We are a joint purchasing body for city building departments and will tender for quadcopters that wash facades with a spray lance. They replace lifts and rope crews; pump and water tank stay on the ground.

1. We will call off 120 a year, at no more than €15,000 each with one battery.
2. The pump gives 15 L/min at 100 bar, with peaks of 200 bar. Our hoses end in an M22 x 1.5 union nut with a 14 mm spigot. The aircraft lifts 2.9 kg of hose.
3. The lance is 1.5 m long, and the nozzle lies at least 400 mm ahead of the propellers.
4. In flight the jet sweeps 15° to each side, one full stroke in half a second. Its upward or downward angle, 15° each way, is set by hand on the ground.
5. Mass is 22 kg with battery, and under 25 kg with the hose.
6. It flies 45 minutes on one battery. The battery is changed without tools.
7. Ready to fly, it measures at most 2.2 m each way across the propellers. For the van it packs by hand to 900 mm wide, 1,300 mm long and 850 mm high.
8. At least 200 mm stays clear under everything except the landing gear.
9. A snagged hose may pull with 250 N, and the water inlet may take a 100 N knock.
10. It works in spray and detergent. Water must not collect in it.
11. One simple action by hand, without tools, cuts all drives. The water stops if power or control is lost.
12. Our mechanics repair it with hand tools. Bearings, seals and hose fittings follow public standards, so that we can buy them from several suppliers.
13. The maker is a metal and plastics workshop. It has no dust extraction for cutting carbon fibre, and can pay for at most ten new moulds or dies, its suppliers' included.

## Design

## What the jet and the hose ask

At 100 bar water leaves at √(2 × 10⁷ / 1,000) = 141 m/s. 15 L/min is 0.25 kg/s, so the recoil is 35 N and the orifice 1.5 mm. I allow 50 N for a spike, which is 141 bar at the nozzle; a full 200 bar there would give 71 N.

With hose the aircraft may weigh 24.9 kg, or 61 N a rotor. I size each drive for 120 N. At 22 kg that leaves 480 - 216 = 264 N for hose and snag, which ask 28 + 250 = 278.

## Three layout choices

| Choice | Option at the brief's limits | Result |
|---|---|---|
| Sweep | Yaw the whole aircraft | 30° in 0.5 s needs 8.4 rad/s². Stators, magnets and blades alone are 4 × 0.83 kg at 0.72 m, so 14.5 N m; the rotors give an estimated 13.3. Loses |
| | **Swing the nozzle** | A small servo does it |
| Arm fold | At the body's edge, 170 mm out | Four equal arms, all folded clockwise, end 1,040 mm apart; 900 is allowed. Loses |
| | **353 mm out, 135° sideways** | About 780 mm wide |
| Lance | One piece | About 1,800 mm packed. Loses |
| | **Joint 644 mm ahead of the centre** | About 1,150 mm packed |

## Propellers against the clock

Bought 36-inch folding blades make 924 mm discs, 94 mm apart, and a span of 1,943 mm. Ideal hover power is 4 × 372 = 1,490 W; at 53 % overall efficiency that is 2,800 W. A 53 V, 41 Ah battery holds 2,173 Wh, or 46 minutes. With 32-inch blades power rises to 36/32 of that and the time falls to 41 minutes.

## Arms that fold and still carry lift

At full thrust the fold sees 120 N × 0.371 m = 44.5 N m. The 40 x 37 mm carbon tube has a section modulus of 1,683 mm³, so 26 MPa; the 70 N m at the outer root clamp give at most 42. The outer half's 45 mm barrel lies in a half-round cradle, and an M45 x 2 sleeve wedges both on a 10° cone. Sixteen millimetres of travel free the fold. A catch in the sleeve's flutes keeps it from turning back by itself. Thread, cone and creep of the plastic sleeve under the fold's 44.5 N m are still to be worked out.

Two clamps, 44 mm apart, hold each arm between the centre plates. The outer one takes 120 × 586 / 44 + 120 = 1,720 N, or 860 N for each of its two M4 screws. The clamps close solid before they can crush the tube.

## The lance and its tip

The 20 x 17 mm lance runs under the battery box in two bearers, bolted through the floor to cross beams; a third clamp steadies it. A 50 N spike with sweep and set angle both at 15° pushes it aside with 18 N: 18 N × 1.30 m = 23 N m, so 62 MPa before its own weight, or 88 at a full 200 bar. A ferrule inside carries the joint's bending, then 112 MPa without the notch of the plunger's hole, which must be added; the plunger keeps the front tube on.

The servo drives a 20 mm lever through a 10 mm crank. A pin in a hole stops the sweep at 15°, even without the link. A ring pin sets the nozzle at -15, 0 or +15°.

A hose snag pulls on an eye in the valve's 6 mm hanger, so the inlet is spared. The eye lies behind the rear beam, whose ends then carry about 170 N each with the battery's share: 170 × 50 / 64 = 133 MPa at the beam's outer screw hole. Further in, the deeper bearer helps to carry it. A pull straight back bends the hanger at its top screws: 250 × 133 / 130 = 256 MPa. 6061-T6 yields at 276, so the hanger must become thicker.

## Torque on each axis

| Axis | Needed | Available |
|---|---|---|
| Rotor, direct | 700 W at 230 rad/s = 3.0 N m; about 5.9 at 120 N | 4 rated, 7 peak |
| Nozzle sweep | 0.7 N m, estimated for hose and pivot | 0.5 × 20/10 = 1.0 N m rated |
| Camera tilt | 35 g, 20 mm off axis: 0.007 N m | 0.02 rated |
| Arm fold, by hand | Stay put when folded | 3 N m of friction, estimated |

A 6001 bearing takes the lift and a 6901 steadies the shaft. There is no reducer to seal.

## Who makes what

The workshop can't cut carbon fibre, so carbon tubes come cut and drilled, and the plates are aluminium sheet. Seven pieces get a mould or casting die. The motor mount's section needs an extrusion die, and the inner arms, which turn from square to round, a mould at their supplier. That makes nine. The other plastic pieces are printed or machined.

| Pieces | Material | Process, and what it asks |
|---|---|---|
| Centre plates, box floor | 7075-T6, 1.5 mm | Laser; flat, rounded openings |
| Box door, radar bracket | 5052-H32 | Laser; one bend in the bracket |
| Beams, valve hanger | 6061-T6 | Laser, then drilled and tapped in jigs |
| Clamps, bearers, fold roots, hubs, lance tip | 6061-T6 | Milled; inside corners to cutter radius |
| Motor bases, caps, fold tongues | 6061-T6 | Turned, then milled |
| Motor mounts | 6063-T6 | Extruded section, sawn and milled |
| Hinge pins, motor shafts | Stainless 303 | Turned |
| Nozzle holder; inlet | Stainless 304; brass | Milled; turned |
| Lock sleeves | PA6-GF30 | Turned, fluted |
| Canopy, box cover | PP, 1.5 mm | Moulded; 1° draft |
| Tees, controller bases | PA6-GF30 | Moulded |
| Controller covers | A380 | Die-cast; 2° draft, fins |
| Lamp lenses; port collars | PC; EPDM | Moulded |
| Lower shell, nose, valve housing, rails, clips, guides | PA12 | Powder-printed |
| Bungs | EPDM | Laser-cut, slit |

Bought: motor kits, controllers, blades, battery, valve, servo, camera, radar, radio and positioning units. Bearings, copper seals, M14 x 1.5 water threads and quarter-inch quick plugs are standard.

## Power, signals and water

Four drives at 2,500 W and 46 V draw 217 A for seconds, through a 150 A slow fuse. Two 6 AWG leads run to the plug on a rear leg, then to the power board. The slow fuse alone would let a faulty arm draw 150 A through leads meant for 54, so each arm has a 60 A fuse of its own on the board. At 120 A it blows within a minute; the silicone leads warm by at most 1.5 K a second, so by 90 K, and stand 200 °C. Longer overloads between 60 and 120 A have yet to be checked against the fuse's curve. A 10 AWG pair and a signal lead run inside each arm. They cross the fold in a conduit that slides in the inner half, and a coil behind it pays out the 75 mm that folding takes.

Leads for valve and servo part at a sealed M12 plug under the body. The hose hangs in a bow 80 mm deep behind the nozzle, which gives slack for sweep and set angle. Arms, motors, box and valve housing drain downward.

## Building and repairing it

1. Fit saddles, electronics, posts, lower shell and landing gear to the lower plate.
2. Lay in the finished arms; close with caps and top plate.
3. Hang the battery box, with bearers and valve, between the legs.
4. Fit canopy, nose, camera, antennas and radar.
5. Fit the lance, then blades and battery.

Three thumb screws free the battery door. The controller's leads end in screwed lugs and plugs, so a motor or controller comes out without cutting any. Two M8 screws free a pair of blades.

## Check against the brief

| Need | Verdict |
|---|---|
| 1. Price | Not costed; parts and work must be priced before release. Bought tubes, aluminium plates, four equal arms and one tee in eight places serve it |
| 2. Water, hose | M22 x 1.5 met; 200 bar to be tested; 2.9 kg of hose missed within the mass limit |
| 3. Lance | Met: 1.52 m to the nozzle, which lies at least 455 mm ahead of the discs at any angle |
| 4. Sweep, set angle | Range met; the crank's 62° take 0.21 s at 300°/s. Heading to be tested |
| 5. Mass | Missed: estimated 23.3 kg without leads, against 22. Under 25 kg that leaves at most 1.7 kg for leads and hose |
| 6. Flight time, battery | Missed in practice: at 24.9 kg, 46 minutes empty the battery and 42 leave a tenth; the excess mass costs at least 3 more with the full hose. Change without tools met |
| 7. Size | Met: 1,943 mm open; about 780 x 1,150 x 762 mm packed, with the front lance loose beside it |
| 8. Clearance | Met: 242 mm, under the hose eye |
| 9. Snag, knock | Snag missed; strength to be tested. At 23.3 kg the rotors have at most 251 N to spare, leads and hose included, but only about 220 at the eye, which lies 83 mm behind the centre and loads the rear pair first. Beam 133 MPa, hanger 256; inlet neck 100 × 44.5 / 150 = 30 MPa |
| 10. Spray | Drains and sealed plugs provided; to be tested, also with detergent: if it cracks the PC of lamp lenses and camera dome, they need another plastic |
| 11. Stop | Plug met only at rest, since turning blades bar the way to it; until then a guarded key on the pilot's handset stops all drives and the water by radio. The valve shuts without current. Key and response to lost control to be tested |
| 12. Repair | Partly met: units come off with hand tools, and bearings, water seals and fittings are standard. Port collars and bungs are made to drawing; would the drawings do for you? Motor bearings need a press: a hand-screwed one comes with each delivery, but is still to be tried on the upper bearing, which is also glued in; bonded arm halves are changed whole |
| 13. Workshop | Met: nine moulds or dies, no carbon fibre cut in house |

Weak spots, and what they call for:

- At full sweep the jet yaws the aircraft about its centre of mass with 35 N × 1.36 m × sin 15° = 12.3 N m, against an estimated 13.3. A 50 N spike gives 17.6 for a moment, a full 200 bar 25. So the controller shuts the valve if the servo lags by 3° or its position is lost, or if the heading is 5° off. How far it turns until the water stops must be worked out.
- Four rotors leave no spare if one stops. The controller then stops the other three, and the ground is fenced off as far out as the aircraft flies high, at least 10 m. From 50 m, at the 3 m/s that the controller allows, it falls for 3.2 s and comes down 10 m out; the other 40 m are for wind. Can your departments close off that much ground? If not, the aircraft needs a parachute.
- The hose needs a self-closing breakaway, tested to part well below the 220 N that the rotors can hold at the eye, at any water pressure.
- Mass, hose and flight time need a battery of 2,800 × 0.75 / 0.9 = 2,333 Wh, and 1.3 kg plus the leads' weight off it or the frame. If no supplier can do that, should minutes or hose give way?

The model that follows has neither the breakaway nor the thicker hanger nor the larger, lighter battery. Breakaway, hanger, price, mass, flight time, the sums still owed above, the trial of the bearing press and the tests still open in the table hold up its release.

design.py (build123d, millimetres) builds the pieces and their assembly, and ends with product, the parts list, where each made piece names the folder of its shop programs. Its other words: bodies: what moves as one, the first standing still; joins: how the copies of a body hold; joints: a tree, each at 0 in the pose drawn; stops: copies that meet at the end of a range; loops: pins that close a linkage; cables: drawn only; order: each copy with the way it comes from, and how far; show: about six seconds of the product at work; limbs: a latch, tab or flap that bends as part of its piece; yearly: how many are made in a year; spec: the ratings, loads, sizes and flows of such a product; drives: what moves each axis; tools: tool points with their payload; balances: it walks, flies, swims or balances. Part 1 of 5:

FILE: design.py
"""Folding facade-cleaning quadcopter with a 1.5 m spray lance. The lance points to -y."""

import functools
import math

from build123d import *


# ---------------------------------------------------------------- standard sizes
PITCH = {2: 0.4, 3: 0.5, 4: 0.7, 5: 0.8, 6: 1.0, 8: 1.25}
CLEAR = {2: 2.4, 3: 3.4, 4: 4.5, 5: 5.5, 6: 6.6, 8: 8.4}
TAPPING_D, TAPPING_PILOT, TAPPING_CLEAR = 2.9, 2.3, 3.3
LEAD_IN, BOND = 0.5, 0.1  # chamfer at bores; play of a bonded seat
TUBE_D, TUBE_BORE, GEAR_BORE = 20, 17, 18  # carbon tube; bore of the lance; bore of legs, skids and braces
SHELL, DRAFT, RIB_DRAFT = 1.5, 1, 0.6  # wall of the covers; draft of mouldings
WATER_THREAD, WATER_PITCH, WATER_BORE, WATER_SPIGOT = 14, 1.5, 6, 10  # M14 x 1.5 of pressure washers
WATER_SEAL_D, WATER_SEAL_T = 18, 1.5  # DIN 7603 A
GROMMET_HOLE, FEED_HOLE_D = 12, 25  # panel holes of the grommets
SMA_D, SMA_PITCH, SMA_X, SMA_SLOT = 6.35, 0.706, (-2.2, 7), 7  # SMA, 1/4-36: the jack's thread from the wall's line; the canopy's slot
KEY_HOLE = 3.1  # in a tube, for the M3 screw that keys it
POWER_LEAD_D, SIGNAL_LEAD_D, MAIN_LEAD_D = 5, 3, 8.5  # 10 AWG, sheathed cores, 6 AWG
PLUG_SIZE, PLUG_IN, PLUG_OUT, PLUG_PRESS = (8, 4.4), 5, 4, 0.06  # keyed plug of the signal and supply leads
SEALED_THREAD, SEALED_PITCH, SEALED_IN, SEALED_D, SEALED_L = 8, 1, 6, 10, 24  # M8 plug of IEC 61076-2-104, for the units in the spray
DOWEL_D, DOWEL_L, DOWEL_PRESS, DOWEL_HOLE = 3, 6, 0.04, 3.1  # ISO 8750, and the hole that it locates in
RUBBER_SLIT = 0.4  # through which a lead is laid into a bung

# ---------------------------------------------------------------- arms (x along the arm, from the centre of the aircraft)
ARM_ANGLES = (45, 135, 225, 315)
ROTOR_TURNS = (1, -1, 1, -1)  # 1: anticlockwise from above
ARM_Z, DIHEDRAL = 595, 2
ARM_D, ARM_BORE, ARM_CORNER = 40, 37, 11
FOLD_X, MOTOR_X = 353, 724
ROOT_SEAT, TONGUE_SEAT, MOUNT_SEAT = 12, 4, 32  # the tubes' ends, from the butt faces and from the rotor axis
INNER_ARM_X = (84, 172, 245, FOLD_X - ROOT_SEAT)  # inner end, end of the square, start of the round, outer end
OUTER_ARM_X, OUTER_ARM_L = FOLD_X + TONGUE_SEAT, MOTOR_X + MOUNT_SEAT - FOLD_X - TONGUE_SEAT
DRAIN_X, DRAIN_D, BUNG_T, BUNG_GRIP = 178, 4, 4, 0.2  # each arm drains outside the canopy, and a bung shuts its mouth
ARM_LEADS = [(4.5, -5, POWER_LEAD_D), (-4.5, -5, POWER_LEAD_D), (0, 7, SIGNAL_LEAD_D)]  # y, z and diameter in the bung

# ---------------------------------------------------------------- fold joint (x from the butt faces)
PIN_Y, PIN_D, PIN_HEAD_D, PIN_THREAD, PIN_PLAY, PIN_SLOT, FOLD_ANGLE = -31, 6, 13, 5, 0.02, 1.5, 135
DISC_SPRING = (6.2, 12.5, 1.5)  # two of DIN 2093 A 12.5, nested: their 1,350 N give the hinge 3 N m of friction
ROOT_D, ROOT_L, RING_D, RING_L, FOLD_BORE, FOLD_LIP = 46, 66, 52, 14, 34, TONGUE_SEAT
ROOT_GROOVES, ROOT_GROOVE_W, ROOT_GROOVE_D = (-47, -36), 3, 43
ROOT_SCREWS_X, TONGUE_KEY_X = (-55, -25), 10
FORK_Z, FORK_REACH, FORK_WALL_Y, LUG_L = (-20, 20.3), 10.5, -19.9, 13  # the lugs' inner faces
CRADLE_D, CRADLE_L, CRADLE_EDGE, CONE_L, CONE_ANGLE = 50, 35, 3, 7, 10
TONGUE_D, TONGUE_L, TONGUE_RELIEF, TONGUE_RELIEF_D = 45, 62, (37, 41), 42.2
SLEEVE_THREAD, SLEEVE_PITCH, SLEEVE_THREAD_END, SLEEVE_TRAVEL = TONGUE_D, 2, 55, 16  # M45 x 2
KNUCKLE_R, KNUCKLE_H, KNUCKLE_STOP = 9, 38, 17
BUSH_D, BUSH_L, BUSH_FLANGE_D, BUSH_FLANGE, BUSH_PRESS = 8, 10, 16, 1, 0.04
SEAL_BORE, SEAL_CORD, SEAL_GROOVE_D, SEAL_GROOVE_W, SEAL_GROOVE_DEPTH = 36, 1.5, 36.4, 2, 1.2
SLEEVE_D, SLEEVE_X, SLEEVE_RECESS_D = 62, (21, 80), 56  # locked, it has 4 mm left to the knuckle
FLUTES, FLUTE_D, FLUTE_DEPTH = 32, 6, 1.2
CATCH_X, CATCH_W, CATCH_SEAT_Y, CATCH_L, CATCH_WEB, CATCH_LIFT = -7, 22, 34.5, 40, 2.8, 2.5
CONDUIT_D, CONDUIT_GROOVE_D, CONDUIT_X = 15.8, 13.6, (-100, 20)  # corrugated conduit NW 12 round the leads
GUIDE_BORE, GUIDE_Z, GUIDE_MOUTH, GUIDE_DRAIN = 20, (0.3, 8), 3, 4

# ---------------------------------------------------------------- drive pod (from the rotor axis, on the arm's axis)
MOUNT_X, MOUNT_D, MOUNT_BORE, MOUNT_RIB_Y, MOUNT_FLAT_Z = (-46, 50), 44, 39.2, 23, 21.5  # the bore beyond the tube's end
PAD_Z, PAD_T, PAD_L, PAD_W, SADDLE_W = 28, 3, 48, 66, 26
FOOT_X, FOOT_Z, FOOT_T, FOOT_W, PINCH_W, SLIT = (-36, 22), -40, 3, 34, 14, 1.5
WINDOWS_X, WINDOW_L, WINDOW_H, PINCH_WINDOW = (-33, -11, 11), 16, 24, ((-19, 5), (-35, -24.5))
PINCH_X, PINCH_Z, MOUNT_KEY_X, LEAD_HOLE_D = (-25, 11), -29.5, 25, 11
PAD_RECESS_D, PAD_RECESS_DEPTH, PAD_DRAIN_W = 23, 5.5, 5
FOOT_HOLES = [(x, y) for x in (-30, 16) for y in (-12, 12)]
MOTOR_HOLES = [(x, y) for x in (-16, 16) for y in (-27.5, 27.5)]
LENS_SCREW_X, LENS_D, LENS_L, LENS_SPIGOT, LENS_LOBES = 41, 44, 16, 17, 12
POD_X, POD_W, POD_Z = (-174, -64), 50, (15, 22, 50, 56)  # controller: underside, joint, roof, hump
POD_SCREWS, POD_LUG_D, POD_LUG_H = [(x, y) for x in (-152, -73) for y in (-24, 24)], 7, 14  # a driver passes the tube
POD_WALL, POD_DRAFT, POD_THREAD = 1.5, 2, 8  # of the die-cast cover
STRAP_X, STRAP_W, STRAP_EAR_Y, TUNNEL_W, PHASE_BUNG_X = -165.5, 13, 27, 32, -61.5
LEAD_SEAL_X, LEAD_SEAL_D, LEAD_SEAL_Z = -160, 20, (14.5, 23)  # through controller base and tube
POD_LEADS = [(-2.5, 3.2, POWER_LEAD_D), (-2.5, -3.2, POWER_LEAD_D), (4, 3, SIGNAL_LEAD_D), (4, -3, SIGNAL_LEAD_D)]  # x, y and diameter in the seal
PHASE_LEADS_Y, PHASE_Z = (-8, 0, 8), 35.5
ESC_X, ESC_W, SINK_X, SINK_W, FINS, FIN_T, FIN_H = (-144, -78), 32, (-116, -80), 26, 9, 1.8, 1.5
ESC_TOP_X, ESC_STEP_Z, ESC_RIM, SPREADER_X, HEAT_PAD_T, HEAT_PAD_GAP = (-131, -91), 32.5, (1.2, 2), (-118, -92), 1, 0.8
ESC_TERMINALS = [(-138, 10, 180), (-138, -10, 180), (-85, -9.5, 0), (-85, 0, 0), (-85, 9.5, 0)]  # plus, minus and the three phases: x, y and the way of the lug
LUG_D, LUG_T, LUG_BARREL_D, LUG_BARREL_X = 8, 1, 6, (5, 13)

# ---------------------------------------------------------------- motor (z from the mount's pad)
BASE_D, BASE_H, BASE_WALL, BASE_FLOOR, BASE_BOSS_H, BASE_LEAD_W = 112, 19, 1.4, 2, 8, 21
BASE_VENTS, BASE_VENT_D, BASE_VENT_R = 14, 16, 45.5
TOWER_D, TOWER_H, TOWER_FOOT_D, STATOR_Z, STATOR_H, STATOR_D, STATOR_TEETH = 30, 38, 33, 22, 16, 96, 24
SHAFT_D, BEARING_INNER_D, BEARING_D, BEARING_W, BEARING_Z = 12, 15.8, 24, 6, 32  # upper bearing 6901-2RS: a wave washer preloads it, and retaining compound then keeps its outer ring
THRUST_INNER_D, THRUST_D, THRUST_W, THRUST_Z = 17.1, 28, 8, -1.5  # lower bearing 6001-2RS: it takes the lift, and centres the motor on its pad
PRELOAD_RING, TOWER_BORE, TOWER_LIP_D, TOWER_LIP = (20.6, 23.6, 1.5), 25, 20, 1.5
SHAFT_Z, SHAFT_BORE, SHAFT_BORE_END, SHAFT_HEAD_D, SHAFT_HEAD_Z, SHAFT_PRESS = (-4.5, 54), 7, 46, 16, 48, 0.04
SHAFT_SEAT_D, SHAFT_RELIEF_D, THRUST_SEAT_D, BEARING_SEAT_D = SHAFT_D + 0.01, SHAFT_D - 0.3, THRUST_D - 0.01, BEARING_D + 0.03  # k5, free, M6, F6
CLIP_GROOVE_D, CLIP_T = 10, 1.2  # DIN 6799
BELL_D, RING_Z, RING_BORE, MAGNETS = 108, (19.5, 40), 103, 28
CAP_Z, CAP_RELIEFS, VENT_PAIRS, VENT_W, VENT_TURN = (37, 44, 46.5, 51), (1.3, 2.3), 7, 18, 12  # spigot, ceiling, rim, top
HUB_L, HUB_W, HUB_Z, HUB_WEB_L, HUB_BORE = 116, 33, (10, 23, 31), 48, 11  # ears, slot, plate
HUB_POCKET, HUB_FLOOR, HUB_WALL, HUB_DRAIN = (42, 30), 5, 2.5, (18.5, 11.5, 3)
PIVOT_POST_D, PIVOT_POST_PLAY, PIVOT_POST_PILOT = 14, 0.1, 2  # each blade turns on a post of the hub, whose end is held in the plate
HUB_HOLES = [(x, y) for x in (-11, 11) for y in (-11, 11)]
BLADE_X, BLADE_ROOT_R, BLADE_ROOT_T, BLADE_SWING = 41, 16, 9.8, 93
BLADE_WASHER, WAVE_WASHER = (14.2, 28, 1.2), (15, 28, 0.8)  # bore, outside, thickness as fitted
# from the pivot; leading and trailing edge across; their heights; thickness
BLADE_ROWS = [(18, 15.5, -15.5, 0, -1, 8.4), (34, 17, -21, 1, -5, 7.6), (56, 21, -38, 3.5, -15, 7), (86, 25, -45, 5.5, -21, 6.5), (125, 25, -43, 5, -19.5, 6),
              (185, 21, -36, 3.5, -13.5, 5), (260, 17, -29, 1, -10.5, 4), (340, 13, -22, -1.5, -9, 3), (400, 10, -17, -3.5, -8.5, 2.4), (421, 8, -14, -4.5, -8.3, 1.8)]

# ---------------------------------------------------------------- centre frame
PLATE_T, PLATE_INSET, LOWER_Z, TOP_Z = 1.5, 2.5, 574, 624  # the inner faces of the two plates
ROOT_Z = (LOWER_Z + TOP_Z) / 2
CLAMP_R, CLAMP_T, CLAMP_W, CLAMP_HOLE_Y, CLAMP_GAP, LAND, RIB = (94, 138), 8, 60, 25.5, 0.2, 42.2, 2  # the clamps shut solid before they can crush an arm
CLAMP_DOWEL_Y, LAND_PLAY, RIB_PLAY, CLAMP_MOUTH = 18.5, 0.1, 0.3, 1  # play on each side of an arm, and its lead-in
BODY_X, BODY_Y, PORT_R, SKIRT_Z = 157, (-162, 190), (153, 168), 566  # half width; front and rear wall; front and rear port walls
PORT_W, PORT_H, COLLAR_W, COLLAR_H, COLLAR_GRIP, LOWER_SHELL_T = 52, 47, 60, 54, 0.5, 1
POST, POST_INSET, SHELL_SCREW_Z, STUB_FLOOR, FLARE = 8, 2, 600, 2.5, 1  # the canopy's skirt stands out by its lean
POSTS = [(s * x, y, turn if s > 0 or turn else 180) for s in (1, -1) for x, y, turn in ((41, -156, -90), (151, -48, 0), (151, 60, 0), (30, 184, 90))]
# y; height of the crest; edge of the dome; foot of its step; shoulder ridge; height of the eaves
CANOPY_ROWS = [(-170, 675, (80, 672), (86, 669), (92, 668), 628), (-130, 684, (88, 674), (93, 670), (98, 668), 629), (-70, 694, (85, 683), (94, 675), (107, 672), 631),
               (0, 699, (71, 689), (81, 677), (108, 673), 633), (70, 696, (50, 689), (60, 680), (106, 670), 635), (130, 687, (41, 684), (52, 678), (103, 667), 635),
               (200, 677, (38, 676), (50, 670), (98, 661), 631)]
NOSE_Y, NOSE_W, NOSE_Z, NOSE_T, NOSE_GROOVE, TONGUE_W = -254, (104, 88), (562, 581), 1.6, 0.6, 60
CAMERA_Y, CAMERA_Z, CAMERA_SCREWS = -218, 515, (-20, 20)
STUB_Y, STUB_Z, STUB_SCREW_X, STUB_GASKET = -140, 679, 9, 0.8  # its 1 mm gasket as squeezed
MAST_Y, MAST_TOP, MAST_D, MAST_THREAD, MAST_PITCH, MAST_STUD, MAST_FOOT_THREAD = 143, 694, 28, 15.875, 2.309, 16, 15  # 5/8-11 UNC of survey antennas
MAST_SEAL_Z, MAST_SEAL_BORE, MAST_SEAL_CORD, MAST_GROOVE_D, MAST_GROOVE_W, MAST_PLAY = 678, 25, 2, 25.2, 2.7, 0.3
MAST_BORE, MAST_WASHER_T = (10, 58), 1.6
TNC_THREAD, TNC_PITCH, TNC_IN, TNC_D, TNC_L = 11.11, 0.907, 5, 14.5, 22  # TNC, 7/16-28
TNC_Z, TNC_WELL_D, COAX_ROOF_HOLE = 24, 17, 16  # the plug passes the canopy's hole
WHIP_Z, WHIP_ASIDE, WHIP_REAR_Y, WHIP_SCREW = 579, 58, 73, -11
BOARD, BOARD_T, BOARD_Z, BOARD_HOLE, BOARD_TURN, BOARD_CORNER = 80, 2, 580, 33, 45, 4
BOARD_PLUG_R, BOARD_TERMINALS, BOARD_OUTLETS = 26, ((-19.5, -19.5), (19.5, 19.5)), ((30, -16), (-30, 16))  # the poles lie on opposite sides of the board
XT60_PITCH, XT30_PITCH, XT_PIN_D = 7.2, 5, 2.7
BOARD_FUSE_R, BOARD_FUSE = 18, (12, 8, 5)  # each arm's fuse lies between the board's middle and the arm's plug
TERMINAL, TERMINAL_H, TERMINAL_LEAD_Z, TERMINAL_PINS, TERMINAL_PITCH, TERMINAL_PIN_D, BOOT_T = 16, 20, 15, 6, 2.54, 1.5, 1.2
FLIGHT_AT, RTK_AT, REGULATOR_AT, RADIO_AT, MODULE_SCREW = (0, -112), (0, 118), (112, 0), (0, 95), 18
FLIGHT_SIZE, RTK_SIZE, REGULATOR_SIZE, RADIO_SIZE = (48, 64, 18), (50, 56, 16), (56, 44, 20), (56, 42, 16)
FLIGHT_SUPPLY_AT, FLIGHT_SUPPLY_SIZE = (0, -85), (52, 32, 14)
FEED_HOLE, SPRAY_HOLE, CAMERA_HOLE, COAX_HOLE = (-126, 0), (114, 35), (14, -176), (0, 175)
COAX_ROOF_Z, COAX_ROOF_SLOPE, PAD_H = 679.2, 7.5, 3

# ---------------------------------------------------------------- landing gear (z of a leg's pieces runs up the leg from the lower plate)
TRACK, SKID_L, SKID_Z, LEG_Y, SPLAY = 630, 500, 20, 65, 22
FOOT_D, FOOT_BORE, FOOT_L = 40, 19, 145
LEG_TOP_Z = LOWER_Z - PLATE_T
LEG_TOP_X = TRACK / 2 - (LEG_TOP_Z - SKID_Z) * math.tan(math.radians(SPLAY))
LEG_RUN = (LEG_TOP_Z - SKID_Z) / math.cos(math.radians(SPLAY))
SOCKET_D, SOCKET_L, SOCKET_HEAD, SOCKET_BOLT, SOCKET_HOLES = 28, 46, 16, 33, ((-8.5, 0), (5, 7), (5, -7))
M4_DEPTH, M5_DEPTH, PINCH_EAR = 8.5, 11.5, 6  # of blind threads; from a slit to its screw's head
TEE_D, TEE_L, TEE_H, TEE_SEAT, TEE_EAR, TEE_SCREW = 26, 28, 38, 11, 8, (15, 30)
BRACE_RUN, PLUG_RUN, BOX_CLAMP_RUN = 104, 68, 167
BOX_CLAMP_D, BOX_CLAMP_H, BOX_CLAMP_SCREW_X, BOX_POST_X = 27, 22, 17, 135

# ---------------------------------------------------------------- battery box
FLOOR_Z, FLOOR_W, FLOOR_L = 395, 218, 304  # top of the floor
BOX_W, BOX_L, BOX_TOP, BOX_HUMP, BOX_HUMP_Y = 210, 294, 525, 550, -100
BOX_SCREWS, BOX_BOSS_H, BOX_FLANGE = [(0, -147), (104, -140), (-104, -140), (104, 126), (-104, 126)], 3, 2
BEAM_T, BEAM_H, BEAM_TIP, BEAM_HOLES_X = 10, 8, 6, (-85, -41, 41, 85)
RAIL_X, RAIL_Y, RAIL_H, RAIL_T, GUIDE_H, RAIL_FLARE = 78, (-138, 146), 10, 1.5, 20, (24, 4.5)
RAIL_SCREWS_Y, RAIL_SCREW_Z = (-LEG_Y, LEG_Y, 139), 413
BATTERY_W, BATTERY_Y, BATTERY_H, DOOR_T, DOOR_SCREWS = 180, (-135, 143.5), 110, 1.5, [(108, 400.2), (0, 542), (-108, 400.2)]
BATTERY_LEAD, DOOR_INSERT, DOOR_CORNER, DOOR_SLOT_R = (-55, 450), (4, 6), 3, 6
BATTERY_PLAY, DOOR_PAD, DOOR_PAD_AT = 1, (16, 5, 60), (80, 480)  # the pads press the battery forward on its stops
DUCT_X, DUCT_W = 96.5, 11  # the leads of valve and servo lie in a groove outside the box
MID_VENT_Y = 20  # the two vents between the legs lie clear of that groove's wall
SPRAY_THREAD, SPRAY_IN, SPRAY_PLUG_D, SPRAY_PLUG_L = 12, 8, 15, 38  # M12 plug of IEC 61076-2-101
SPRAY_NECK, SPRAY_NECK_L, SPRAY_FLANGE, SPRAY_NUT, SPRAY_SHELL_HOLE = 16, 10, (20, 3), (19, 2.8), 18  # its socket's M16 x 1.5 reaches through the lower shell
HOUSING_W, HOUSING_Y, HOUSING_Z, HOUSING_SCREWS = 56, (30, 92), 262, [(-12, 310), (12, 310)]
HOUSING_DRAINS, HOUSING_DRAIN_D, HOUSING_PORT_Y = [(-10, 37), (10, 37), (0, 60)], 6, 46
VALVE_Y, VALVE_Z, VALVE_SCREW_X, VALVE_SCREW_Z = (40, 80), 332, 13.5, -9
HANGER_T, HANGER_W, HANGER_BORE, HANGER_SCREWS = 6, 46, 21, [(-8, 19.5), (8, 19.5)]  # it hangs on the rear bearer; its screws from the lance's axis
EYE_Z, EYE_D, EYE_W = 252, 9, 19  # the ground hose hangs in this eye
INLET_THREAD, INLET_AF, INLET_Z = 22, 25, (-10.5, 16, 24, 28, 42)  # M22 x 1.5 of the hose; tip, hexagon, relief, thread, end
INLET_NECK_D, INLET_SOCKET, THREAD_RELIEF, INLET_RELIEF_L = 18.5, (14, 12), 1.1, 2.5  # the socket takes the hose's 14 mm spigot and its O-ring

# ---------------------------------------------------------------- lance (the tip's pieces from the sweep axis, on the lance's axis)
LANCE_Z, LANCE_Y, HOSE_D, HOSE_DROP = 366, (VALVE_Y[1], -644, -1388), 11, 22  # rear end, joint, tip
LANCE_CLAMP_Y, LANCE_CLAMP_L, LANCE_CLAMP_HOLE_X, CLIPS_Y = -135, 16, 8, (-379, -979)
BEARER_Y, BEARER_STEPS, BEARER_SEAT, BEARER_PINCH_X = (-BEAM_T / 2, VALVE_Y[1] - LEG_Y), (12, 6), 6, 21.5  # from its beam; its depth at the inner and the outer screws
CLIP_WALL, CLIP_MOUTH = 1.5, 9.2
HOSE_BOW_Y, HOSE_SAG = -1150, 80  # behind the nozzle the hose hangs in a bow, which pays out for sweep, set angle and pressure
COLLAR_D, LANCE_PINCH_X, PLUNGER_Y, PLUNGER_HOLE = 27, 17, -11, 4.2
JOINER_Y, JOINER_D, JOINER_W, JOINER_H, JOINER_HOLE, TUBE_LIP = (-22, 10, 44), 25, 42, 18, (16, 2, 6), 1
FERRULE_BORE, FERRULE_Y, LANCE_LEAD_Y, LANCE_LEAD_HOLE = 15, (60, -120), -1285, 9  # a spigot inside the tubes carries the joint's bending
TIP_Y, TIP_W, TIP_L, TIP_Z, TIP_SHELF_Z = -1377, 25, 24, -17, -10.6
SWIVEL_Z, SWIVEL_SLOT, SWIVEL_Y = (-17.55, -20.95, -35), 10.6, (-12, 18)  # top, web, foot
PIVOT_D, PIVOT_L, PIVOT_THREAD, PIVOT_BUSH_D, PIVOT_FLANGE_D, PIVOT_WASHER_D, PIVOT_SHIM = 5, 4.5, 8, 6, 10, 20, 0.5
PITCH_Z, PITCH_PIN_D, INDEX_R, INDEX_D, INDEX_STEP = -31, 3, 14, 2.5, 15
NOZZLE_Z, HOLDER_D, HOLDER_Y, TANG_T = -47, 21, (-8, 10), SWIVEL_SLOT - 0.2
HOLDER_NOSE = 2  # the front stop leans ahead of the nozzle's face, clear of the pivot screw's head
LEVER_R, CRANK_R, CRANK_T, BALL_D, BALL_SEAT, SWEEP, CRANK_SWING = 20, 10, 2.5, 6, 4, 15, (-32.3, 30.1)
STOP_R, STOP_HOLE_D, STOP_DEPTH = 14, 10.3, 3  # a pin of the swivel meets the wall of a hole at each end of the sweep
SERVO_X, SERVO_Y, SERVO_Z, SERVO_H, SERVO_AXIS_Y, SERVO_SCREWS_Y, TIP_SHELF_Y = (-7.5, 12), (27, 59), -17, 13, 52, (33, 54), 23

# ---------------------------------------------------------------- radar (from the foot of its pod, square to the aircraft)
RADAR_X, RADAR_Z, RADAR_W, RADAR_H, RADAR_EAR_X = 28, -58, 70, 46, 39
BRACKET_T, BRACKET_W, BRACKET_Y, BRACKET_H, BRACKET_SCREWS, CRADLE_T = 2.5, 30, -32, 34, [(20, -22), (36, -22)], 4

X, Y, Z = Vector(1, 0, 0), Vector(0, 1, 0), Vector(0, 0, 1)
ADD, CUT, KEEP = Mode.ADD, Mode.SUBTRACT, Mode.INTERSECT
ACROSS = {"x": Plane.YZ, "y": Plane.XZ, "z": Plane.XY}


def spun(x, y, angle):
    """A point of the plane, turned about the origin."""
    c, s = math.cos(math.radians(angle)), math.sin(math.radians(angle))
    return x * c - y * s, x * s + y * c


def tan(angle):
    return math.tan(math.radians(angle))


def mirrored(half):
    """An outline from its half on +x."""
    return [*half, *((-x, y) for x, y in reversed(half) if x)]


# ================================================================ features, each added to the part that is being built
def pad(sketch, along, start, end, mode=ADD, draft=0):
    """Extrudes a sketch between two coordinates, narrowing by the draft. The sketch's own x and y are the two other axes, in alphabetical order."""
    plane = ACROSS[along].offset(-start if along == "y" else start)
    extrude(plane.location * sketch, end - start, dir={"x": X, "y": Y, "z": Z}[along], taper=draft, mode=mode)


def prism(points, along, start, end, r=0, mode=ADD, draft=0):
    with BuildSketch() as outline:
        Polygon(*points, align=None)
        if r:
            fillet(outline.vertices(), r)
    pad(outline.sketch, along, start, end, mode, draft)


def block(x, y, z, r=0, along="z", mode=ADD, draft=0):
    """A box between pairs of coordinates (one number: that wide, centred), with its edges along one axis rounded."""
    spans = {k: sorted(v) if isinstance(v, tuple) else (-v / 2, v / 2) for k, v in zip("xyz", (x, y, z))}
    (u0, u1), (v0, v1) = (span for k, span in spans.items() if k != along)
    prism([(u0, v0), (u1, v0), (u1, v1), (u0, v1)], along, *spans[along], r, mode, draft)


def rod(at, along, d, length, mode=ADD):
    with BuildSketch(Plane(at, z_dir=along)) as section:
        Circle(d / 2)
    extrude(section.sketch, length, mode=mode)


def turned(profile, at=(0, 0, 0), along=Z, mode=ADD):
    """Revolves a profile of (radius, height) about an axis."""
    plane = Plane(at, z_dir=along)
    with BuildSketch(Plane(at, x_dir=plane.x_dir, z_dir=-plane.y_dir)) as section:
        Polygon(*profile, align=None)
    revolve(section.sketch, Axis(at, along), mode=mode)


def cone(at, along, d, length, draft=DRAFT, mode=ADD):
    """A round boss or hole of a moulding, which narrows from its diameter at the start."""
    turned([(0, 0), (d / 2, 0), (d / 2 - length * tan(draft), length), (0, length)], at, along, mode)


def hole(at, along, d, depth, lead_in=0):
    if lead_in:
        turned([(0, 0), (d / 2 + lead_in, 0), (d / 2, lead_in), (d / 2, depth), (0, depth)], at, along, CUT)
    else:
        rod(at, along, d, depth, CUT)


def holes(places, d, start, end):
    with BuildSketch() as circles:
        with Locations(*[tuple(p[:2]) for p in places]):
            Circle(d / 2)
    pad(circles.sketch, "z", start, end, CUT)


def tapped(at, along, m, depth):
    """A blind thread, with its core hole three pitches deeper."""
    core, end = (m - PITCH[m]) / 2, depth + 3 * PITCH[m]
    turned([(0, 0), (m / 2, 0), (m / 2, depth), (core, depth), (core, end), (0, end + 0.6 * core)], at, along, CUT)


def hexagon(at, along, across_flats, length, turn=0):
    with BuildSketch(Plane(at, z_dir=along)) as section:
        RegularPolygon(across_flats / 2, 6, major_radius=False, rotation=turn)
    extrude(section.sketch, length)


def blend(sketch, r):
    """Rounds the inside corners of a sketch, as a mill leaves them."""
    face = Face(sketch.faces()[0].outer_wire())
    inside = [v for v in face.vertices() if sum(face.is_inside(Vector(v) + Vector(*spun(0.05, 0, a + 5))) for a in range(0, 360, 10)) > 19]
    fillet([v for v in sketch.vertices() if any((Vector(v) - Vector(w)).length < 1e-4 for w in inside)], r)


def body_outline(inset, port_inset=None):
    """The eight-sided plan of the centre body."""
    x, front, rear = BODY_X - inset, BODY_Y[0] + inset, BODY_Y[1] - inset
    a, b = ((r - (inset if port_inset is None else port_inset)) * math.sqrt(2) for r in PORT_R)
    return mirrored([(a + front, front), (x, x - a), (x, b - x), (b - rear, rear)])


def body_plan(inset):
    with BuildSketch() as plan:
        Polygon(*body_outline(inset), align=None)
        fillet([v for v in plan.vertices() if abs(v.X) < BODY_X / 2], 20 - inset)
        fillet([v for v in plan.vertices() if abs(v.X) > BODY_X - inset - 0.01], 10 - inset)
    return plan.sketch


def facing(x, y, z, turn):
    return Pos(x, y, z) * Rot(0, 0, turn)


def openings(outlines, start, end, r=5):
    """Cuts outlines on +x and their mirror images; one that starts on the middle is joined with its image."""
    for half in outlines:
        for points in [mirrored(half)] if half[0][0] == 0 else (half, [(-x, y) for x, y in reversed(half)]):
            prism([p for p in points if p[0]], "z", start, end, r, CUT)


def along_arms(half):
    """An outline that is symmetric about an arm, given as (along, across), at the front and the rear arm on +x."""
    return [[spun(r, -across, a) for across, r in mirrored([p[::-1] for p in half])] for a in (-45, 45)]


PORT_RADII = [PORT_R[math.sin(math.radians(a)) > 0] for a in ARM_ANGLES]
PORTS = [facing(*spun(r, 0, a), ARM_Z + r * tan(DIHEDRAL), a) for a, r in zip(ARM_ANGLES, PORT_RADII)]
WHIPS = [facing(BODY_X, WHIP_REAR_Y, WHIP_Z, 0), facing(-BODY_X, WHIP_REAR_Y, WHIP_Z, 180),
         facing(*spun(PORT_R[0], -WHIP_ASIDE, 225), WHIP_Z, 225), facing(*spun(PORT_R[0], WHIP_ASIDE, 315), WHIP_Z, 315)]
CLAMP_HOLES = [spun(r, s * CLAMP_HOLE_Y, a) for a in ARM_ANGLES for r in CLAMP_R for s in (1, -1)]
DOWEL_HOLES = [spun(r, s * CLAMP_DOWEL_Y, a) for a in ARM_ANGLES for r in CLAMP_R for s in (1, -1)]
LEG_TOPS = [(s * LEG_TOP_X, y, 90 - 90 * s) for s in (1, -1) for y in (-LEG_Y, LEG_Y)]
LEG_HOLES = [(x + math.copysign(1, x) * u, y + v) for x, y, _ in LEG_TOPS for u, v in SOCKET_HOLES]
BOARD_HOLES = [(x, y) for x in (-BOARD_HOLE, BOARD_HOLE) for y in (-BOARD_HOLE, BOARD_HOLE)]
WHIP_HOLES = [tuple((w * Pos(WHIP_SCREW, 0, 0)).position)[:2] for w in WHIPS]
MODULE_HOLES = [(x + s * MODULE_SCREW, y) for x, y in (RADIO_AT, FLIGHT_SUPPLY_AT) for s in (-1, 1)]
BEAM_HOLES = [(x, y) for y in (-LEG_Y, LEG_Y) for x in BEAM_HOLES_X]
LANCE_CLAMP_HOLES = [(s * LANCE_CLAMP_HOLE_X, LANCE_CLAMP_Y) for s in (-1, 1)]
BRACKET_HOLES = [spun(x, y, -45) for x, y in FOOT_HOLES if x > 0]
FLOOR_UNDER, INLET_Y = FLOOR_Z - PLATE_T, VALVE_Y[1] + WATER_SEAL_T
# Sockets, in the coordinates of their unit, with x pointing out
FLIGHT_SOCKETS = [*(facing(x, FLIGHT_SIZE[1] / 2, z, 90) for z in (5, 12.5) for x in (-15, -5, 5, 15)), facing(CAMERA_HOLE[0], -FLIGHT_SIZE[1] / 2, 3, -90),
                  facing(-CAMERA_HOLE[0], -FLIGHT_SIZE[1] / 2, 12.5, -90)]
REGULATOR_SOCKETS = [*(facing(-REGULATOR_SIZE[0] / 2, y, z, 180) for y, z in ((0, 11), (-11, 11), (-11, 4))), facing(SPRAY_HOLE[0] - REGULATOR_AT[0], REGULATOR_SIZE[1] / 2, 11, 90)]
RTK_SOCKETS, RTK_JACKS = [facing(x, -RTK_SIZE[1] / 2, 10, -90) for x in (14, 0)], [facing(-14, -RTK_SIZE[1] / 2, 10, -90), facing(0, RTK_SIZE[1] / 2, 8, 90)]
RADIO_SOCKETS = [facing(x, -RADIO_SIZE[1] / 2, 7, -90) for x in (12, -12, 0)]
FLIGHT_SUPPLY_SOCKETS = [*(facing(x, FLIGHT_SUPPLY_SIZE[1] / 2, 6, 90) for x in (-18, 6, 18)), facing(-CAMERA_HOLE[0], -FLIGHT_SUPPLY_SIZE[1] / 2, 6, -90)]
ESC_SOCKETS = [facing(ESC_TOP_X[0], y, 41, 180) for y in (4.5, -4.5)]
RADIO_JACKS = [facing(s * RADIO_SIZE[0] / 2, y, 7, 90 - 90 * s) for s, y in ((1, 6), (-1, 6), (-1, -8), (1, -8))]
RADAR_SOCKET, VALVE_SOCKET, JACK_L = facing(0, 0, -15, 90), Pos(16.5, -37, -26) * Rot(0, 90, 0), 3  # the valve's socket faces down


# ================================================================ arms and fold joints
def arm_section(x, size, round_it):
    """A rounded square, or a circle in the same eight parts."""
    half = size / 2
    corner = ARM_CORNER - (ARM_D - size) / 2
    with BuildSketch(Plane.YZ.offset(x)) as section:
        with BuildLine():
            for a in range(0, 360, 90):
                flat = spun(half, 0, 24) if round_it else (half, half - corner)
                reach = half if round_it else (half - corner) * math.sqrt(2) + corner
                low, high, after = spun(flat[0], -flat[1], a), spun(*flat, a), spun(flat[1], flat[0], a)
                if round_it:
                    ThreePointArc(low, spun(half, 0, a), high)
                else:
                    Line(low, high)
                ThreePointArc(high, spun(reach, 0, a + 45), after)
        make_face()
    return section.sketch


def arm_body(size):
    """The inner arm as a solid, or the room in it."""
    sections = [arm_section(x, size, k > 1) for k, x in enumerate(INNER_ARM_X)]
    with BuildPart() as arm:
        loft(sections, ruled=True)
    return arm.part


def make_inner_arm():
    outside, room = arm_body(ARM_D), arm_body(ARM_BORE)
    with BuildPart() as arm:
        add(outside)
        for r in CLAMP_R:  # level lands for the root clamps
            level = Rot(0, DIHEDRAL, 0) * Pos(r - CLAMP_T / 2, 0, ROOT_Z - ARM_Z)
            with BuildSketch(Plane(level * Plane.YZ.location)) as land:
                RectangleRounded(LAND, LAND, ARM_CORNER + (LAND - ARM_D) / 2)
            extrude(land.sketch, CLAMP_T)
            face, side = (CLAMP_T + RIB_PLAY, 1) if r == CLAMP_R[0] else (-RIB_PLAY, -1)  # the two ribs lie between the clamps, and are chamfered toward them
            sections = []
            for along, high in ((0, RIB - CLAMP_MOUTH), (CLAMP_MOUTH, RIB), (RIB, RIB)):
                with BuildSketch(Plane(level * Plane.YZ.location).offset(face + side * along)) as rib:
                    RectangleRounded(LAND + 2 * high, LAND + 2 * high, ARM_CORNER + (LAND - ARM_D) / 2 + high)
                sections.append(rib.sketch)
            loft(sections, ruled=True)
        add(room, mode=CUT)
        for x in ROOT_SCREWS_X:
            hole((FOLD_X + x, 0, ARM_D), -Z, KEY_HOLE, 2 * ARM_D)
        hole((DRAIN_X, 0, 0), -Z, DRAIN_D, ARM_D)
    return arm.part


def make_arm_bung():
    """Opened over the leads and pressed into the arm's mouth, which shuts its slits. It keeps out water and anchors the leads"""
    size = ARM_BORE + 3 * BUNG_GRIP
    with BuildPart() as bung:
        block(size, size, (0, BUNG_T), r=ARM_CORNER - (ARM_D - size) / 2)
        for y, z, d in ARM_LEADS:
            hole((y, z, 0), Z, d, BUNG_T)
            block((y - RUBBER_SLIT / 2, y + RUBBER_SLIT / 2), (z, math.copysign(size, z)), (0, BUNG_T), mode=CUT)
    return bung.part


def conduit_bush(bore):
    """From the butt face into the tube. It covers the metal's edge with a rounded mouth, and lets water pass along the bottom"""
    (start, end), neck, flange = GUIDE_Z, (FOLD_BORE - BOND) / 2, ARM_BORE / 2 - BOND
    with BuildPart() as bush:
        turned([(bore / 2, start), (neck - LEAD_IN, start), (neck, start + LEAD_IN), (neck, FOLD_LIP), (flange, FOLD_LIP), (flange, end - LEAD_IN), (flange - LEAD_IN, end), (bore / 2, end)])
        fillet(bush.edges().filter_by(GeomType.CIRCLE).group_by(SortBy.RADIUS)[0], GUIDE_MOUTH)
        block(GUIDE_DRAIN, (-ARM_D, GUIDE_DRAIN / 2 - neck), GUIDE_Z, mode=CUT)
    return bush.part


def make_conduit_guide():
    """In the fold's root: the conduit slides through it."""
    return conduit_bush(GUIDE_BORE)


def make_conduit_holder():
    """In the fold's tongue: its rib lies in a groove of the conduit."""
    bush, middle = conduit_bush(CONDUIT_D + 0.4), sum(GUIDE_Z) / 2
    with BuildPart() as holder:
        add(bush)
        turned([(CONDUIT_GROOVE_D / 2, middle - 0.5), (GUIDE_BORE / 2, middle - 0.5), (GUIDE_BORE / 2, middle + 0.5), (CONDUIT_GROOVE_D / 2, middle + 0.5)])
    return holder.part


CONE = [(CRADLE_D / 2, CRADLE_L - CONE_L), (CRADLE_D / 2 - CONE_L * tan(CONE_ANGLE), CRADLE_L)]


def make_fold_root():
    ring, cradle = RING_D / 2, TONGUE_D / 2 + 0.05
    side = PIN_Y - FORK_REACH
    with BuildPart() as root:
        turned([(cradle, 0), (CRADLE_D / 2, 0), *CONE, (cradle, CRADLE_L)], along=X)
        block((0, CRADLE_L), (-RING_D, CRADLE_EDGE), RING_D + 2, mode=CUT)
        rod((0, 0, 0), -X, RING_D, RING_L)
        rod((0, 0, 0), -X, ROOT_D, ROOT_L)
        block((-RING_L, 0), (side, 0), RING_D)
        block((-RING_L, LUG_L), (side, FORK_WALL_Y - 1.7), RING_D, r=4)
        block((-FORK_REACH, LUG_L), (side - 10, FORK_WALL_Y), FORK_Z, r=3.1, along="x", mode=CUT)
        for x in ROOT_GROOVES:
            turned([(ROOT_GROOVE_D / 2, x), (ring, x), (ring, x + ROOT_GROOVE_W), (ROOT_GROOVE_D / 2, x + ROOT_GROOVE_W)], along=X, mode=CUT)
        hole((-ROOT_L, 0, 0), X, ARM_D + 2 * BOND, ROOT_L - ROOT_SEAT, LEAD_IN)
        hole((-ROOT_SEAT, 0, 0), X, ARM_BORE, ROOT_SEAT - FOLD_LIP)
        hole((0, 0, 0), -X, FOLD_BORE, FOLD_LIP, LEAD_IN)
        hole((0, PIN_Y, ring), -Z, PIN_HEAD_D, ring, LEAD_IN)
        hole((0, PIN_Y, 0), -Z, PIN_D, ring)
        for x in ROOT_SCREWS_X:
            hole((x, 0, ring), -Z, 3, RING_D)
        hole((CATCH_X, ring, 0), -Y, 4, ring)
    return root.part


TONGUE_PROFILE = [(CRADLE_D / 2, KNUCKLE_STOP), *CONE, (TONGUE_D / 2, CRADLE_L), (TONGUE_D / 2, TONGUE_RELIEF[0]), (TONGUE_RELIEF_D / 2, TONGUE_RELIEF[0]),
                  (TONGUE_RELIEF_D / 2, TONGUE_RELIEF[1]), (TONGUE_D / 2, TONGUE_RELIEF[1]), (TONGUE_D / 2, TONGUE_L - 1.3), (TONGUE_D / 2 - 1.3, TONGUE_L)]


def make_fold_tongue():
    body, cutter = TONGUE_D / 2, 5.2
    with BuildPart() as tongue:
        with BuildSketch() as section:
            Circle(TONGUE_D / 2)
            with Locations((PIN_Y, 0)):
                Rectangle(-2 * PIN_Y, KNUCKLE_H)
            blend(section, cutter)
        pad(section.sketch, "x", -KNUCKLE_R, KNUCKLE_STOP)
        with BuildSketch() as plan:  # the knuckle, and the shoulder that stops the fold
            Polygon((0, PIN_Y), (KNUCKLE_STOP, PIN_Y), (KNUCKLE_STOP, TONGUE_D), (0, TONGUE_D), align=None)
            with Locations((0, PIN_Y)):
                Circle(KNUCKLE_R)
                Polygon((0, 0), (0, KNUCKLE_R), (-4.2, KNUCKLE_R), spun(KNUCKLE_R, 0, 140), align=None)  # a flat lets the cutter out of the corner
            fillet(plan.vertices().sort_by_distance((KNUCKLE_R, PIN_Y))[0], 4.2)
        pad(plan.sketch, "z", -TONGUE_D, TONGUE_D, KEEP)
        turned([(0, KNUCKLE_STOP), *TONGUE_PROFILE, (0, TONGUE_L)], along=X)
        with BuildSketch() as cradle:  # the cone stays on the hinge's side only, since the cradle lies on the other
            with BuildLine():
                ThreePointArc((0, -body), (body, 0), (0, body))
                RadiusArc((0, body), (-cutter, body + cutter), cutter)
                Polyline((-cutter, body + cutter), (CRADLE_D, body + cutter), (CRADLE_D, -body - cutter), (-cutter, -body - cutter))
                RadiusArc((-cutter, -body - cutter), (0, -body), cutter)
            make_face()
        pad(cradle.sketch, "x", KNUCKLE_STOP, CRADLE_L, CUT)
        hole((TONGUE_L, 0, 0), -X, ARM_D + BOND, TONGUE_L - TONGUE_SEAT, LEAD_IN)
        hole((TONGUE_KEY_X, 0, 0), -Z, 3, TONGUE_D)
        hole((0, 0, 0), X, FOLD_BORE, TONGUE_L, LEAD_IN)
        inner, outer = SEAL_GROOVE_D / 2, SEAL_GROOVE_D / 2 + SEAL_GROOVE_W
        turned([(inner, 0), (outer, 0), (outer, SEAL_GROOVE_DEPTH), (inner, SEAL_GROOVE_DEPTH)], along=X, mode=CUT)
        hole((0, PIN_Y, KNUCKLE_H / 2), -Z, BUSH_D, KNUCKLE_H, LEAD_IN)
    return tongue.part


PIN_TOP, PIN_SHOULDER, PIN_NUT_Z = RING_D / 2, -RING_D / 2 - 1, -RING_D / 2 - DISC_SPRING[2]
PIN_RELIEF, PIN_RELIEF_D, PIN_TIP = (PIN_SHOULDER - 1.3, PIN_SHOULDER), 3.9, PIN_NUT_Z - 7.5

PIN_PROFILE = [(PIN_THREAD / 2 - LEAD_IN, PIN_TIP), (PIN_THREAD / 2, PIN_TIP + LEAD_IN), (PIN_THREAD / 2, PIN_SHOULDER),
               ((PIN_D - PIN_PLAY) / 2, PIN_SHOULDER + LEAD_IN), ((PIN_D - PIN_PLAY) / 2, -FORK_Z[0]), ((PIN_HEAD_D - PIN_PLAY) / 2, -FORK_Z[0]), ((PIN_HEAD_D - PIN_PLAY) / 2, PIN_TOP)]


def make_hinge_pin():
    """Its head runs through the upper lug, so that the nut presses the knuckle on the lower one."""
    with BuildPart() as pin:
        turned([(0, PIN_TIP), *PIN_PROFILE, (0, PIN_TOP)])
        turned([(PIN_RELIEF_D / 2, PIN_RELIEF[0]), (PIN_D, PIN_RELIEF[0]), (PIN_D, PIN_RELIEF[1]), (PIN_RELIEF_D / 2, PIN_RELIEF[1])], mode=CUT)
        block(PIN_HEAD_D + 1, PIN_SLOT, (PIN_TOP - PIN_SLOT, PIN_TOP), mode=CUT)
    return pin.part


SLEEVE_OUTSIDE = [(SLEEVE_D / 2 - 1, SLEEVE_X[0]), (SLEEVE_D / 2, SLEEVE_X[0] + 1), (SLEEVE_D / 2, SLEEVE_X[1] - 3), (SLEEVE_D / 2 - 1.5, SLEEVE_X[1])]
SLEEVE_CONE = [(CRADLE_D / 2 + 0.6, SLEEVE_X[0]), (CRADLE_D / 2 + 0.1, SLEEVE_X[0] + 0.5), (CRADLE_D / 2 + 0.1, CONE[0][1] - 0.1 / tan(CONE_ANGLE)),
               (CRADLE_D / 2 - (TONGUE_RELIEF[1] - CONE[0][1]) * tan(CONE_ANGLE), TONGUE_RELIEF[1])]
SLEEVE_INSIDE = [*SLEEVE_CONE, (SLEEVE_THREAD / 2, TONGUE_RELIEF[1]), (SLEEVE_THREAD / 2, SLEEVE_THREAD_END), (SLEEVE_RECESS_D / 2, SLEEVE_THREAD_END), (SLEEVE_RECESS_D / 2, SLEEVE_X[1])]
FLUTE_R = SLEEVE_D / 2 - FLUTE_DEPTH + FLUTE_D / 2


def make_lock_sleeve():
    with BuildPart() as sleeve:
        turned([*SLEEVE_OUTSIDE, *reversed(SLEEVE_INSIDE)], along=X)
        with BuildSketch() as flutes:
            with PolarLocations(FLUTE_R, FLUTES):
                Circle(FLUTE_D / 2)
        pad(flutes.sketch, "x", *SLEEVE_X, CUT)
    return sleeve.part


def make_sleeve_catch():
    """A detent: a leaf whose tooth lies in a flute of the sleeve, and rides up on its ramp when the sleeve comes."""
    under, web, foot = SLEEVE_D / 2 + 0.3, CATCH_SEAT_Y - CATCH_WEB, RING_D / 2 - 3.5
    with BuildPart() as catch:
        prism([(-RING_L + 1, foot), (-1, foot), (-1, web), (16, web), (20, under), (CATCH_L - 4, under), (CATCH_L, CATCH_SEAT_Y - 1.5), (CATCH_L, CATCH_SEAT_Y), (-RING_L + 1, CATCH_SEAT_Y)],
              "z", -CATCH_W / 2, CATCH_W / 2)
        rod((CATCH_L - 12, FLUTE_R, 0), X, FLUTE_D - 0.2, 8)
        block((0, CATCH_L), (CATCH_SEAT_Y, SLEEVE_D), CATCH_W, mode=CUT)
        prism([(CATCH_L - 4, under), (CATCH_L - 7, under - FLUTE_DEPTH - 0.3), (CATCH_L - 4, under - FLUTE_DEPTH - 0.3)], "z", -4, 4, mode=CUT)
        rod((0, 0, 0), -X, RING_D, RING_L, CUT)
        hole((CATCH_X, CATCH_SEAT_Y, 0), -Y, CLEAR[4], 10)
    return catch.part


def make_bush(bore, outside, length, flange_d, flange):
    """From the underside of its flange, as pressed in."""
    inner, outer = bore / 2 + 0.02, (outside + BUSH_PRESS) / 2
    with BuildPart() as bush:
        turned([(inner, flange), (flange_d / 2, flange), (flange_d / 2, 0), (outer, 0), (outer, flange - length), (inner, flange - length)])
    return bush.part


def make_o_ring(bore, cord):
    with BuildPart() as seal:
        Torus((bore + cord) / 2, cord / 2)
    return seal.part


def make_outer_arm():
    rotor = MOTOR_X - OUTER_ARM_X
    with BuildPart() as tube:
        rod((0, 0, 0), X, ARM_D, OUTER_ARM_L)
        hole((0, 0, 0), X, ARM_BORE, OUTER_ARM_L)
        hole((rotor + LEAD_SEAL_X, 0, 0), Z, LEAD_SEAL_D, ARM_D)  # for the leads, under the controller
        hole((TONGUE_KEY_X - TONGUE_SEAT, 0, 0), -Z, KEY_HOLE, ARM_D)  # this hole and the next set the rotor's axis upright
        hole((rotor + MOUNT_KEY_X, ARM_D, 0), -Y, KEY_HOLE, 2 * ARM_D)
    return tube.part


COLLAR_BORE, COLLAR_CORNER = ARM_D - 2 * COLLAR_GRIP, ARM_CORNER - COLLAR_GRIP


def collar_body():
    with BuildPart() as collar:
        block((FLARE - 0.3, 4.5), COLLAR_W, COLLAR_H, r=13, along="x")
        fillet(collar.edges().group_by(Axis.X)[-1], 2)
        block((-SHELL, FLARE - 0.3), PORT_W, PORT_H, r=10, along="x")
        block((-SHELL - 2.2, -SHELL), PORT_W + 5, PORT_H + 4, r=12, along="x")
    return collar.part


def make_port_collar():
    body = collar_body()
    with BuildPart() as collar:
        add(body)
        block(20, COLLAR_BORE, COLLAR_BORE, r=COLLAR_CORNER, along="x", mode=CUT)
    return collar.part


# ================================================================ drive pods
def mount_section():
    """The extruded section of the motor mount, without its bore."""
    with BuildSketch() as section:
        Circle(MOUNT_D / 2)
        Rectangle(2 * MOUNT_RIB_Y, 8)  # seats of the cross screws
        Polygon(*mirrored([(SADDLE_W / 2, 0), (SADDLE_W / 2, PAD_Z - PAD_T), (PAD_W / 2, PAD_Z - PAD_T), (PAD_W / 2, PAD_Z)]), align=None)
        Polygon(*mirrored([(FOOT_W / 2, FOOT_Z), (FOOT_W / 2, FOOT_Z + FOOT_T), (PINCH_W / 2, FOOT_Z + FOOT_T), (PINCH_W / 2, 0)]), align=None)
        blend(section, 0.8)
    return section.sketch


PAD_PILOT_D, PAD_PILOT_DEPTH = THRUST_D + 0.1, 0.1 - THRUST_Z


def make_motor_mount():
    section = mount_section()
    with BuildPart() as mount:
        pad(section, "x", *MOUNT_X)
        with BuildSketch() as beside_pad:
            Rectangle(120, 80)
            RectangleRounded(PAD_L, PAD_W + 2, 7, mode=CUT)
        pad(beside_pad.sketch, "z", MOUNT_FLAT_Z, PAD_Z, CUT)
        with BuildSketch() as beside_foot:
            Rectangle(120, 80)
            with Locations((sum(FOOT_X) / 2, 0)):
                RectangleRounded(FOOT_X[1] - FOOT_X[0], FOOT_W + 1, 6, mode=CUT)
                with Locations((0, FOOT_W / 2 + 22), (0, -FOOT_W / 2 - 22)):
                    Circle(26)
        pad(beside_foot.sketch, "z", FOOT_Z, -MOUNT_FLAT_Z, CUT)
        hole((MOUNT_X[1], 0, 0), -X, MOUNT_BORE, MOUNT_X[1] - MOUNT_X[0])
        hole((MOUNT_X[0], 0, 0), X, ARM_D + BOND, MOUNT_SEAT - MOUNT_X[0], LEAD_IN)
        block(PINCH_WINDOW[0], PINCH_W, PINCH_WINDOW[1], r=4.2, along="y", mode=CUT)
        for x in WINDOWS_X:
            block((x - WINDOW_L / 2, x + WINDOW_L / 2), 2 * MOUNT_RIB_Y, (-WINDOW_H / 2 - 1, WINDOW_H / 2 - 1), r=4.2, along="y", mode=CUT)
        block(MOUNT_X, SLIT, (FOOT_Z, -ARM_D / 2 + 1), mode=CUT)
        hole((0, 0, PAD_Z), -Z, PAD_PILOT_D, PAD_PILOT_DEPTH)  # for the lower bearing
        hole((0, 0, PAD_Z), -Z, PAD_RECESS_D, PAD_RECESS_DEPTH)  # room for the shaft's end, which drains downhill
        block((-PAD_L, 0), PAD_DRAIN_W, (PAD_Z - PAD_RECESS_DEPTH, PAD_Z), mode=CUT)
        for x, y in MOTOR_HOLES:
            hole((x, y, PAD_Z), -Z, CLEAR[4], PAD_T)
        for x, y in FOOT_HOLES:
            hole((x, y, FOOT_Z), Z, 3, FOOT_T)
        for x in PINCH_X:
            hole((x, 0, PINCH_Z), -Y, CLEAR[4], PINCH_W / 2)
            hole((x, 0, PINCH_Z), Y, 4, PINCH_W / 2)
        for x in (MOUNT_KEY_X, LENS_SCREW_X):
            hole((x, MOUNT_RIB_Y, 0), -Y, 3, 2 * MOUNT_RIB_Y)
        hole((LENS_SCREW_X, 0, -MOUNT_D), Z, LEAD_HOLE_D, MOUNT_D)  # for the radar's lead
    return mount.part


BASE_RIM = [(BASE_D / 2 - 1.5, 0), (BASE_D / 2, 1.5), (BASE_D / 2, BASE_H)]
TOWER = [(TOWER_FOOT_D / 2, STATOR_Z), (TOWER_D / 2, STATOR_Z), (TOWER_D / 2, TOWER_H - LEAD_IN), (TOWER_D / 2 - LEAD_IN, TOWER_H)]
THRUST_TOP, PRELOAD_Z = THRUST_Z + THRUST_W, BEARING_Z - PRELOAD_RING[2]
LOWER_BORE = [(THRUST_SEAT_D / 2 + LEAD_IN, 0), (THRUST_SEAT_D / 2, LEAD_IN), (THRUST_SEAT_D / 2, THRUST_TOP), (TOWER_BORE / 2, THRUST_TOP), (TOWER_BORE / 2, PRELOAD_Z - TOWER_LIP),
              (TOWER_LIP_D / 2, PRELOAD_Z - TOWER_LIP)]
UPPER_BORE = [(BEARING_SEAT_D / 2 + LEAD_IN, TOWER_H), (BEARING_SEAT_D / 2, TOWER_H - LEAD_IN), (BEARING_SEAT_D / 2, PRELOAD_Z), (TOWER_LIP_D / 2, PRELOAD_Z)]


def make_motor_base():
    rim = BASE_D / 2 - BASE_WALL
    with BuildPart() as base:
        turned([*BASE_RIM, (rim, BASE_H), (rim, BASE_FLOOR), (TOWER_FOOT_D / 2, BASE_FLOOR), *TOWER, *UPPER_BORE, *reversed(LOWER_BORE)])
        for x, y in MOTOR_HOLES:
            rod((x, y, 0), Z, 9, BASE_BOSS_H)
            hole((x, y, 0), Z, 4, BASE_BOSS_H)
        holes([spun(BASE_VENT_R, 0, 360 * k / BASE_VENTS) for k in range(BASE_VENTS)], BASE_VENT_D, 0, BASE_FLOOR)  # cooling air comes in here, and water runs out
        block((-BASE_D / 2 - 1, -rim + 2), BASE_LEAD_W, (4, BASE_H), mode=CUT)  # phase leads
    return base.part


SPACER_L, SPACER_D, SPACER_BORE = BEARING_Z - THRUST_TOP, 15, SHAFT_D + 0.1


def make_bearing_spacer():
    """Between the inner rings."""
    with BuildPart() as spacer:
        rod((0, 0, 0), Z, SPACER_D, SPACER_L)
        hole((0, 0, 0), Z, SPACER_BORE, SPACER_L)
    return spacer.part


def make_bearing_outer_ring(inner, outside, width):
    """With its balls and seals."""
    with BuildPart() as ring:
        rod((0, 0, 0), Z, outside, width)
        hole((0, 0, 0), Z, inner + 0.1, width)
        hole((0, 0, 0), Z, 0.85 * outside, 0.3)
        hole((0, 0, width), -Z, 0.85 * outside, 0.3)
    return ring.part


def make_stator():
    with BuildPart() as stator:
        with BuildSketch() as iron:
            Circle(STATOR_D / 2)
            Circle(STATOR_D / 2 - 2, mode=CUT)
            with PolarLocations(STATOR_D / 2, STATOR_TEETH, 180 / STATOR_TEETH):
                Rectangle(6, 2, mode=CUT)
            Circle(32.5)
            with PolarLocations(23.5, 6):
                Circle(5.5, mode=CUT)
            Circle((TOWER_D + BOND) / 2, mode=CUT)
        pad(iron.sketch, "z", 0, STATOR_H)
        with BuildSketch() as coils:
            with PolarLocations(39, STATOR_TEETH):
                Rectangle(14.5, 7.4)
        pad(coils.sketch, "z", -3.5, STATOR_H + 3.5)
    return stator.part


def make_magnet_ring():
    with BuildPart() as ring:
        rod((0, 0, RING_Z[0]), Z, BELL_D, RING_Z[1] - RING_Z[0])
        hole((0, 0, RING_Z[0]), Z, RING_BORE, RING_Z[1] - RING_Z[0])
        with BuildSketch() as magnets:
            with PolarLocations(STATOR_D / 2 + 2.3, MAGNETS):
                Rectangle(3.4, 9)
        pad(magnets.sketch, "z", RING_Z[0] + 1.5, CAP_Z[0] - 0.3)
    return ring.part


CAP_TOP = [(BELL_D / 2, CAP_Z[2] - 0.5), (BELL_D / 2 - 1, CAP_Z[2] + 0.3), (22, CAP_Z[3] - 2), (21, CAP_Z[3])]
CAP_SPIGOT_D, CAP_NOSE_D, CAP_RECESS_D = RING_BORE - BOND, 15.6, SHAFT_HEAD_D + 0.2
CAP_SPIGOT = [(CAP_SPIGOT_D / 2 - LEAD_IN, CAP_Z[0]), (CAP_SPIGOT_D / 2, CAP_Z[0] + LEAD_IN), (CAP_SPIGOT_D / 2, RING_Z[1]), (BELL_D / 2, RING_Z[1])]


def make_bell_cap():
    spigot, ceiling, _, top = CAP_Z
    nose, (outer, inner) = BEARING_Z + BEARING_W, (ceiling + relief for relief in CAP_RELIEFS)
    with BuildPart() as cap:
        turned([(0, nose), (CAP_NOSE_D / 2, nose), (CAP_NOSE_D / 2, nose + 3), (11, nose + 3), (11, ceiling), (19.5, ceiling), (19.5, inner), (34, inner), (34, outer),
                (49.5, outer), (49.5, spigot), *CAP_SPIGOT, *CAP_TOP, (0, top)])
        with BuildSketch() as vents:
            for turn in (-VENT_TURN, VENT_TURN):
                with PolarLocations(51, VENT_PAIRS, turn):
                    Rectangle(10, VENT_W)
        pad(vents.sketch, "z", spigot, ceiling, CUT)
        hole((0, 0, top), -Z, CAP_RECESS_D, top - SHAFT_HEAD_Z)
        hole((0, 0, SHAFT_HEAD_Z), -Z, SHAFT_D, SHAFT_HEAD_Z - nose, LEAD_IN)
        for x, y in HUB_HOLES:
            hole((x, y, top), -Z, 4, top - ceiling)
    return cap.part
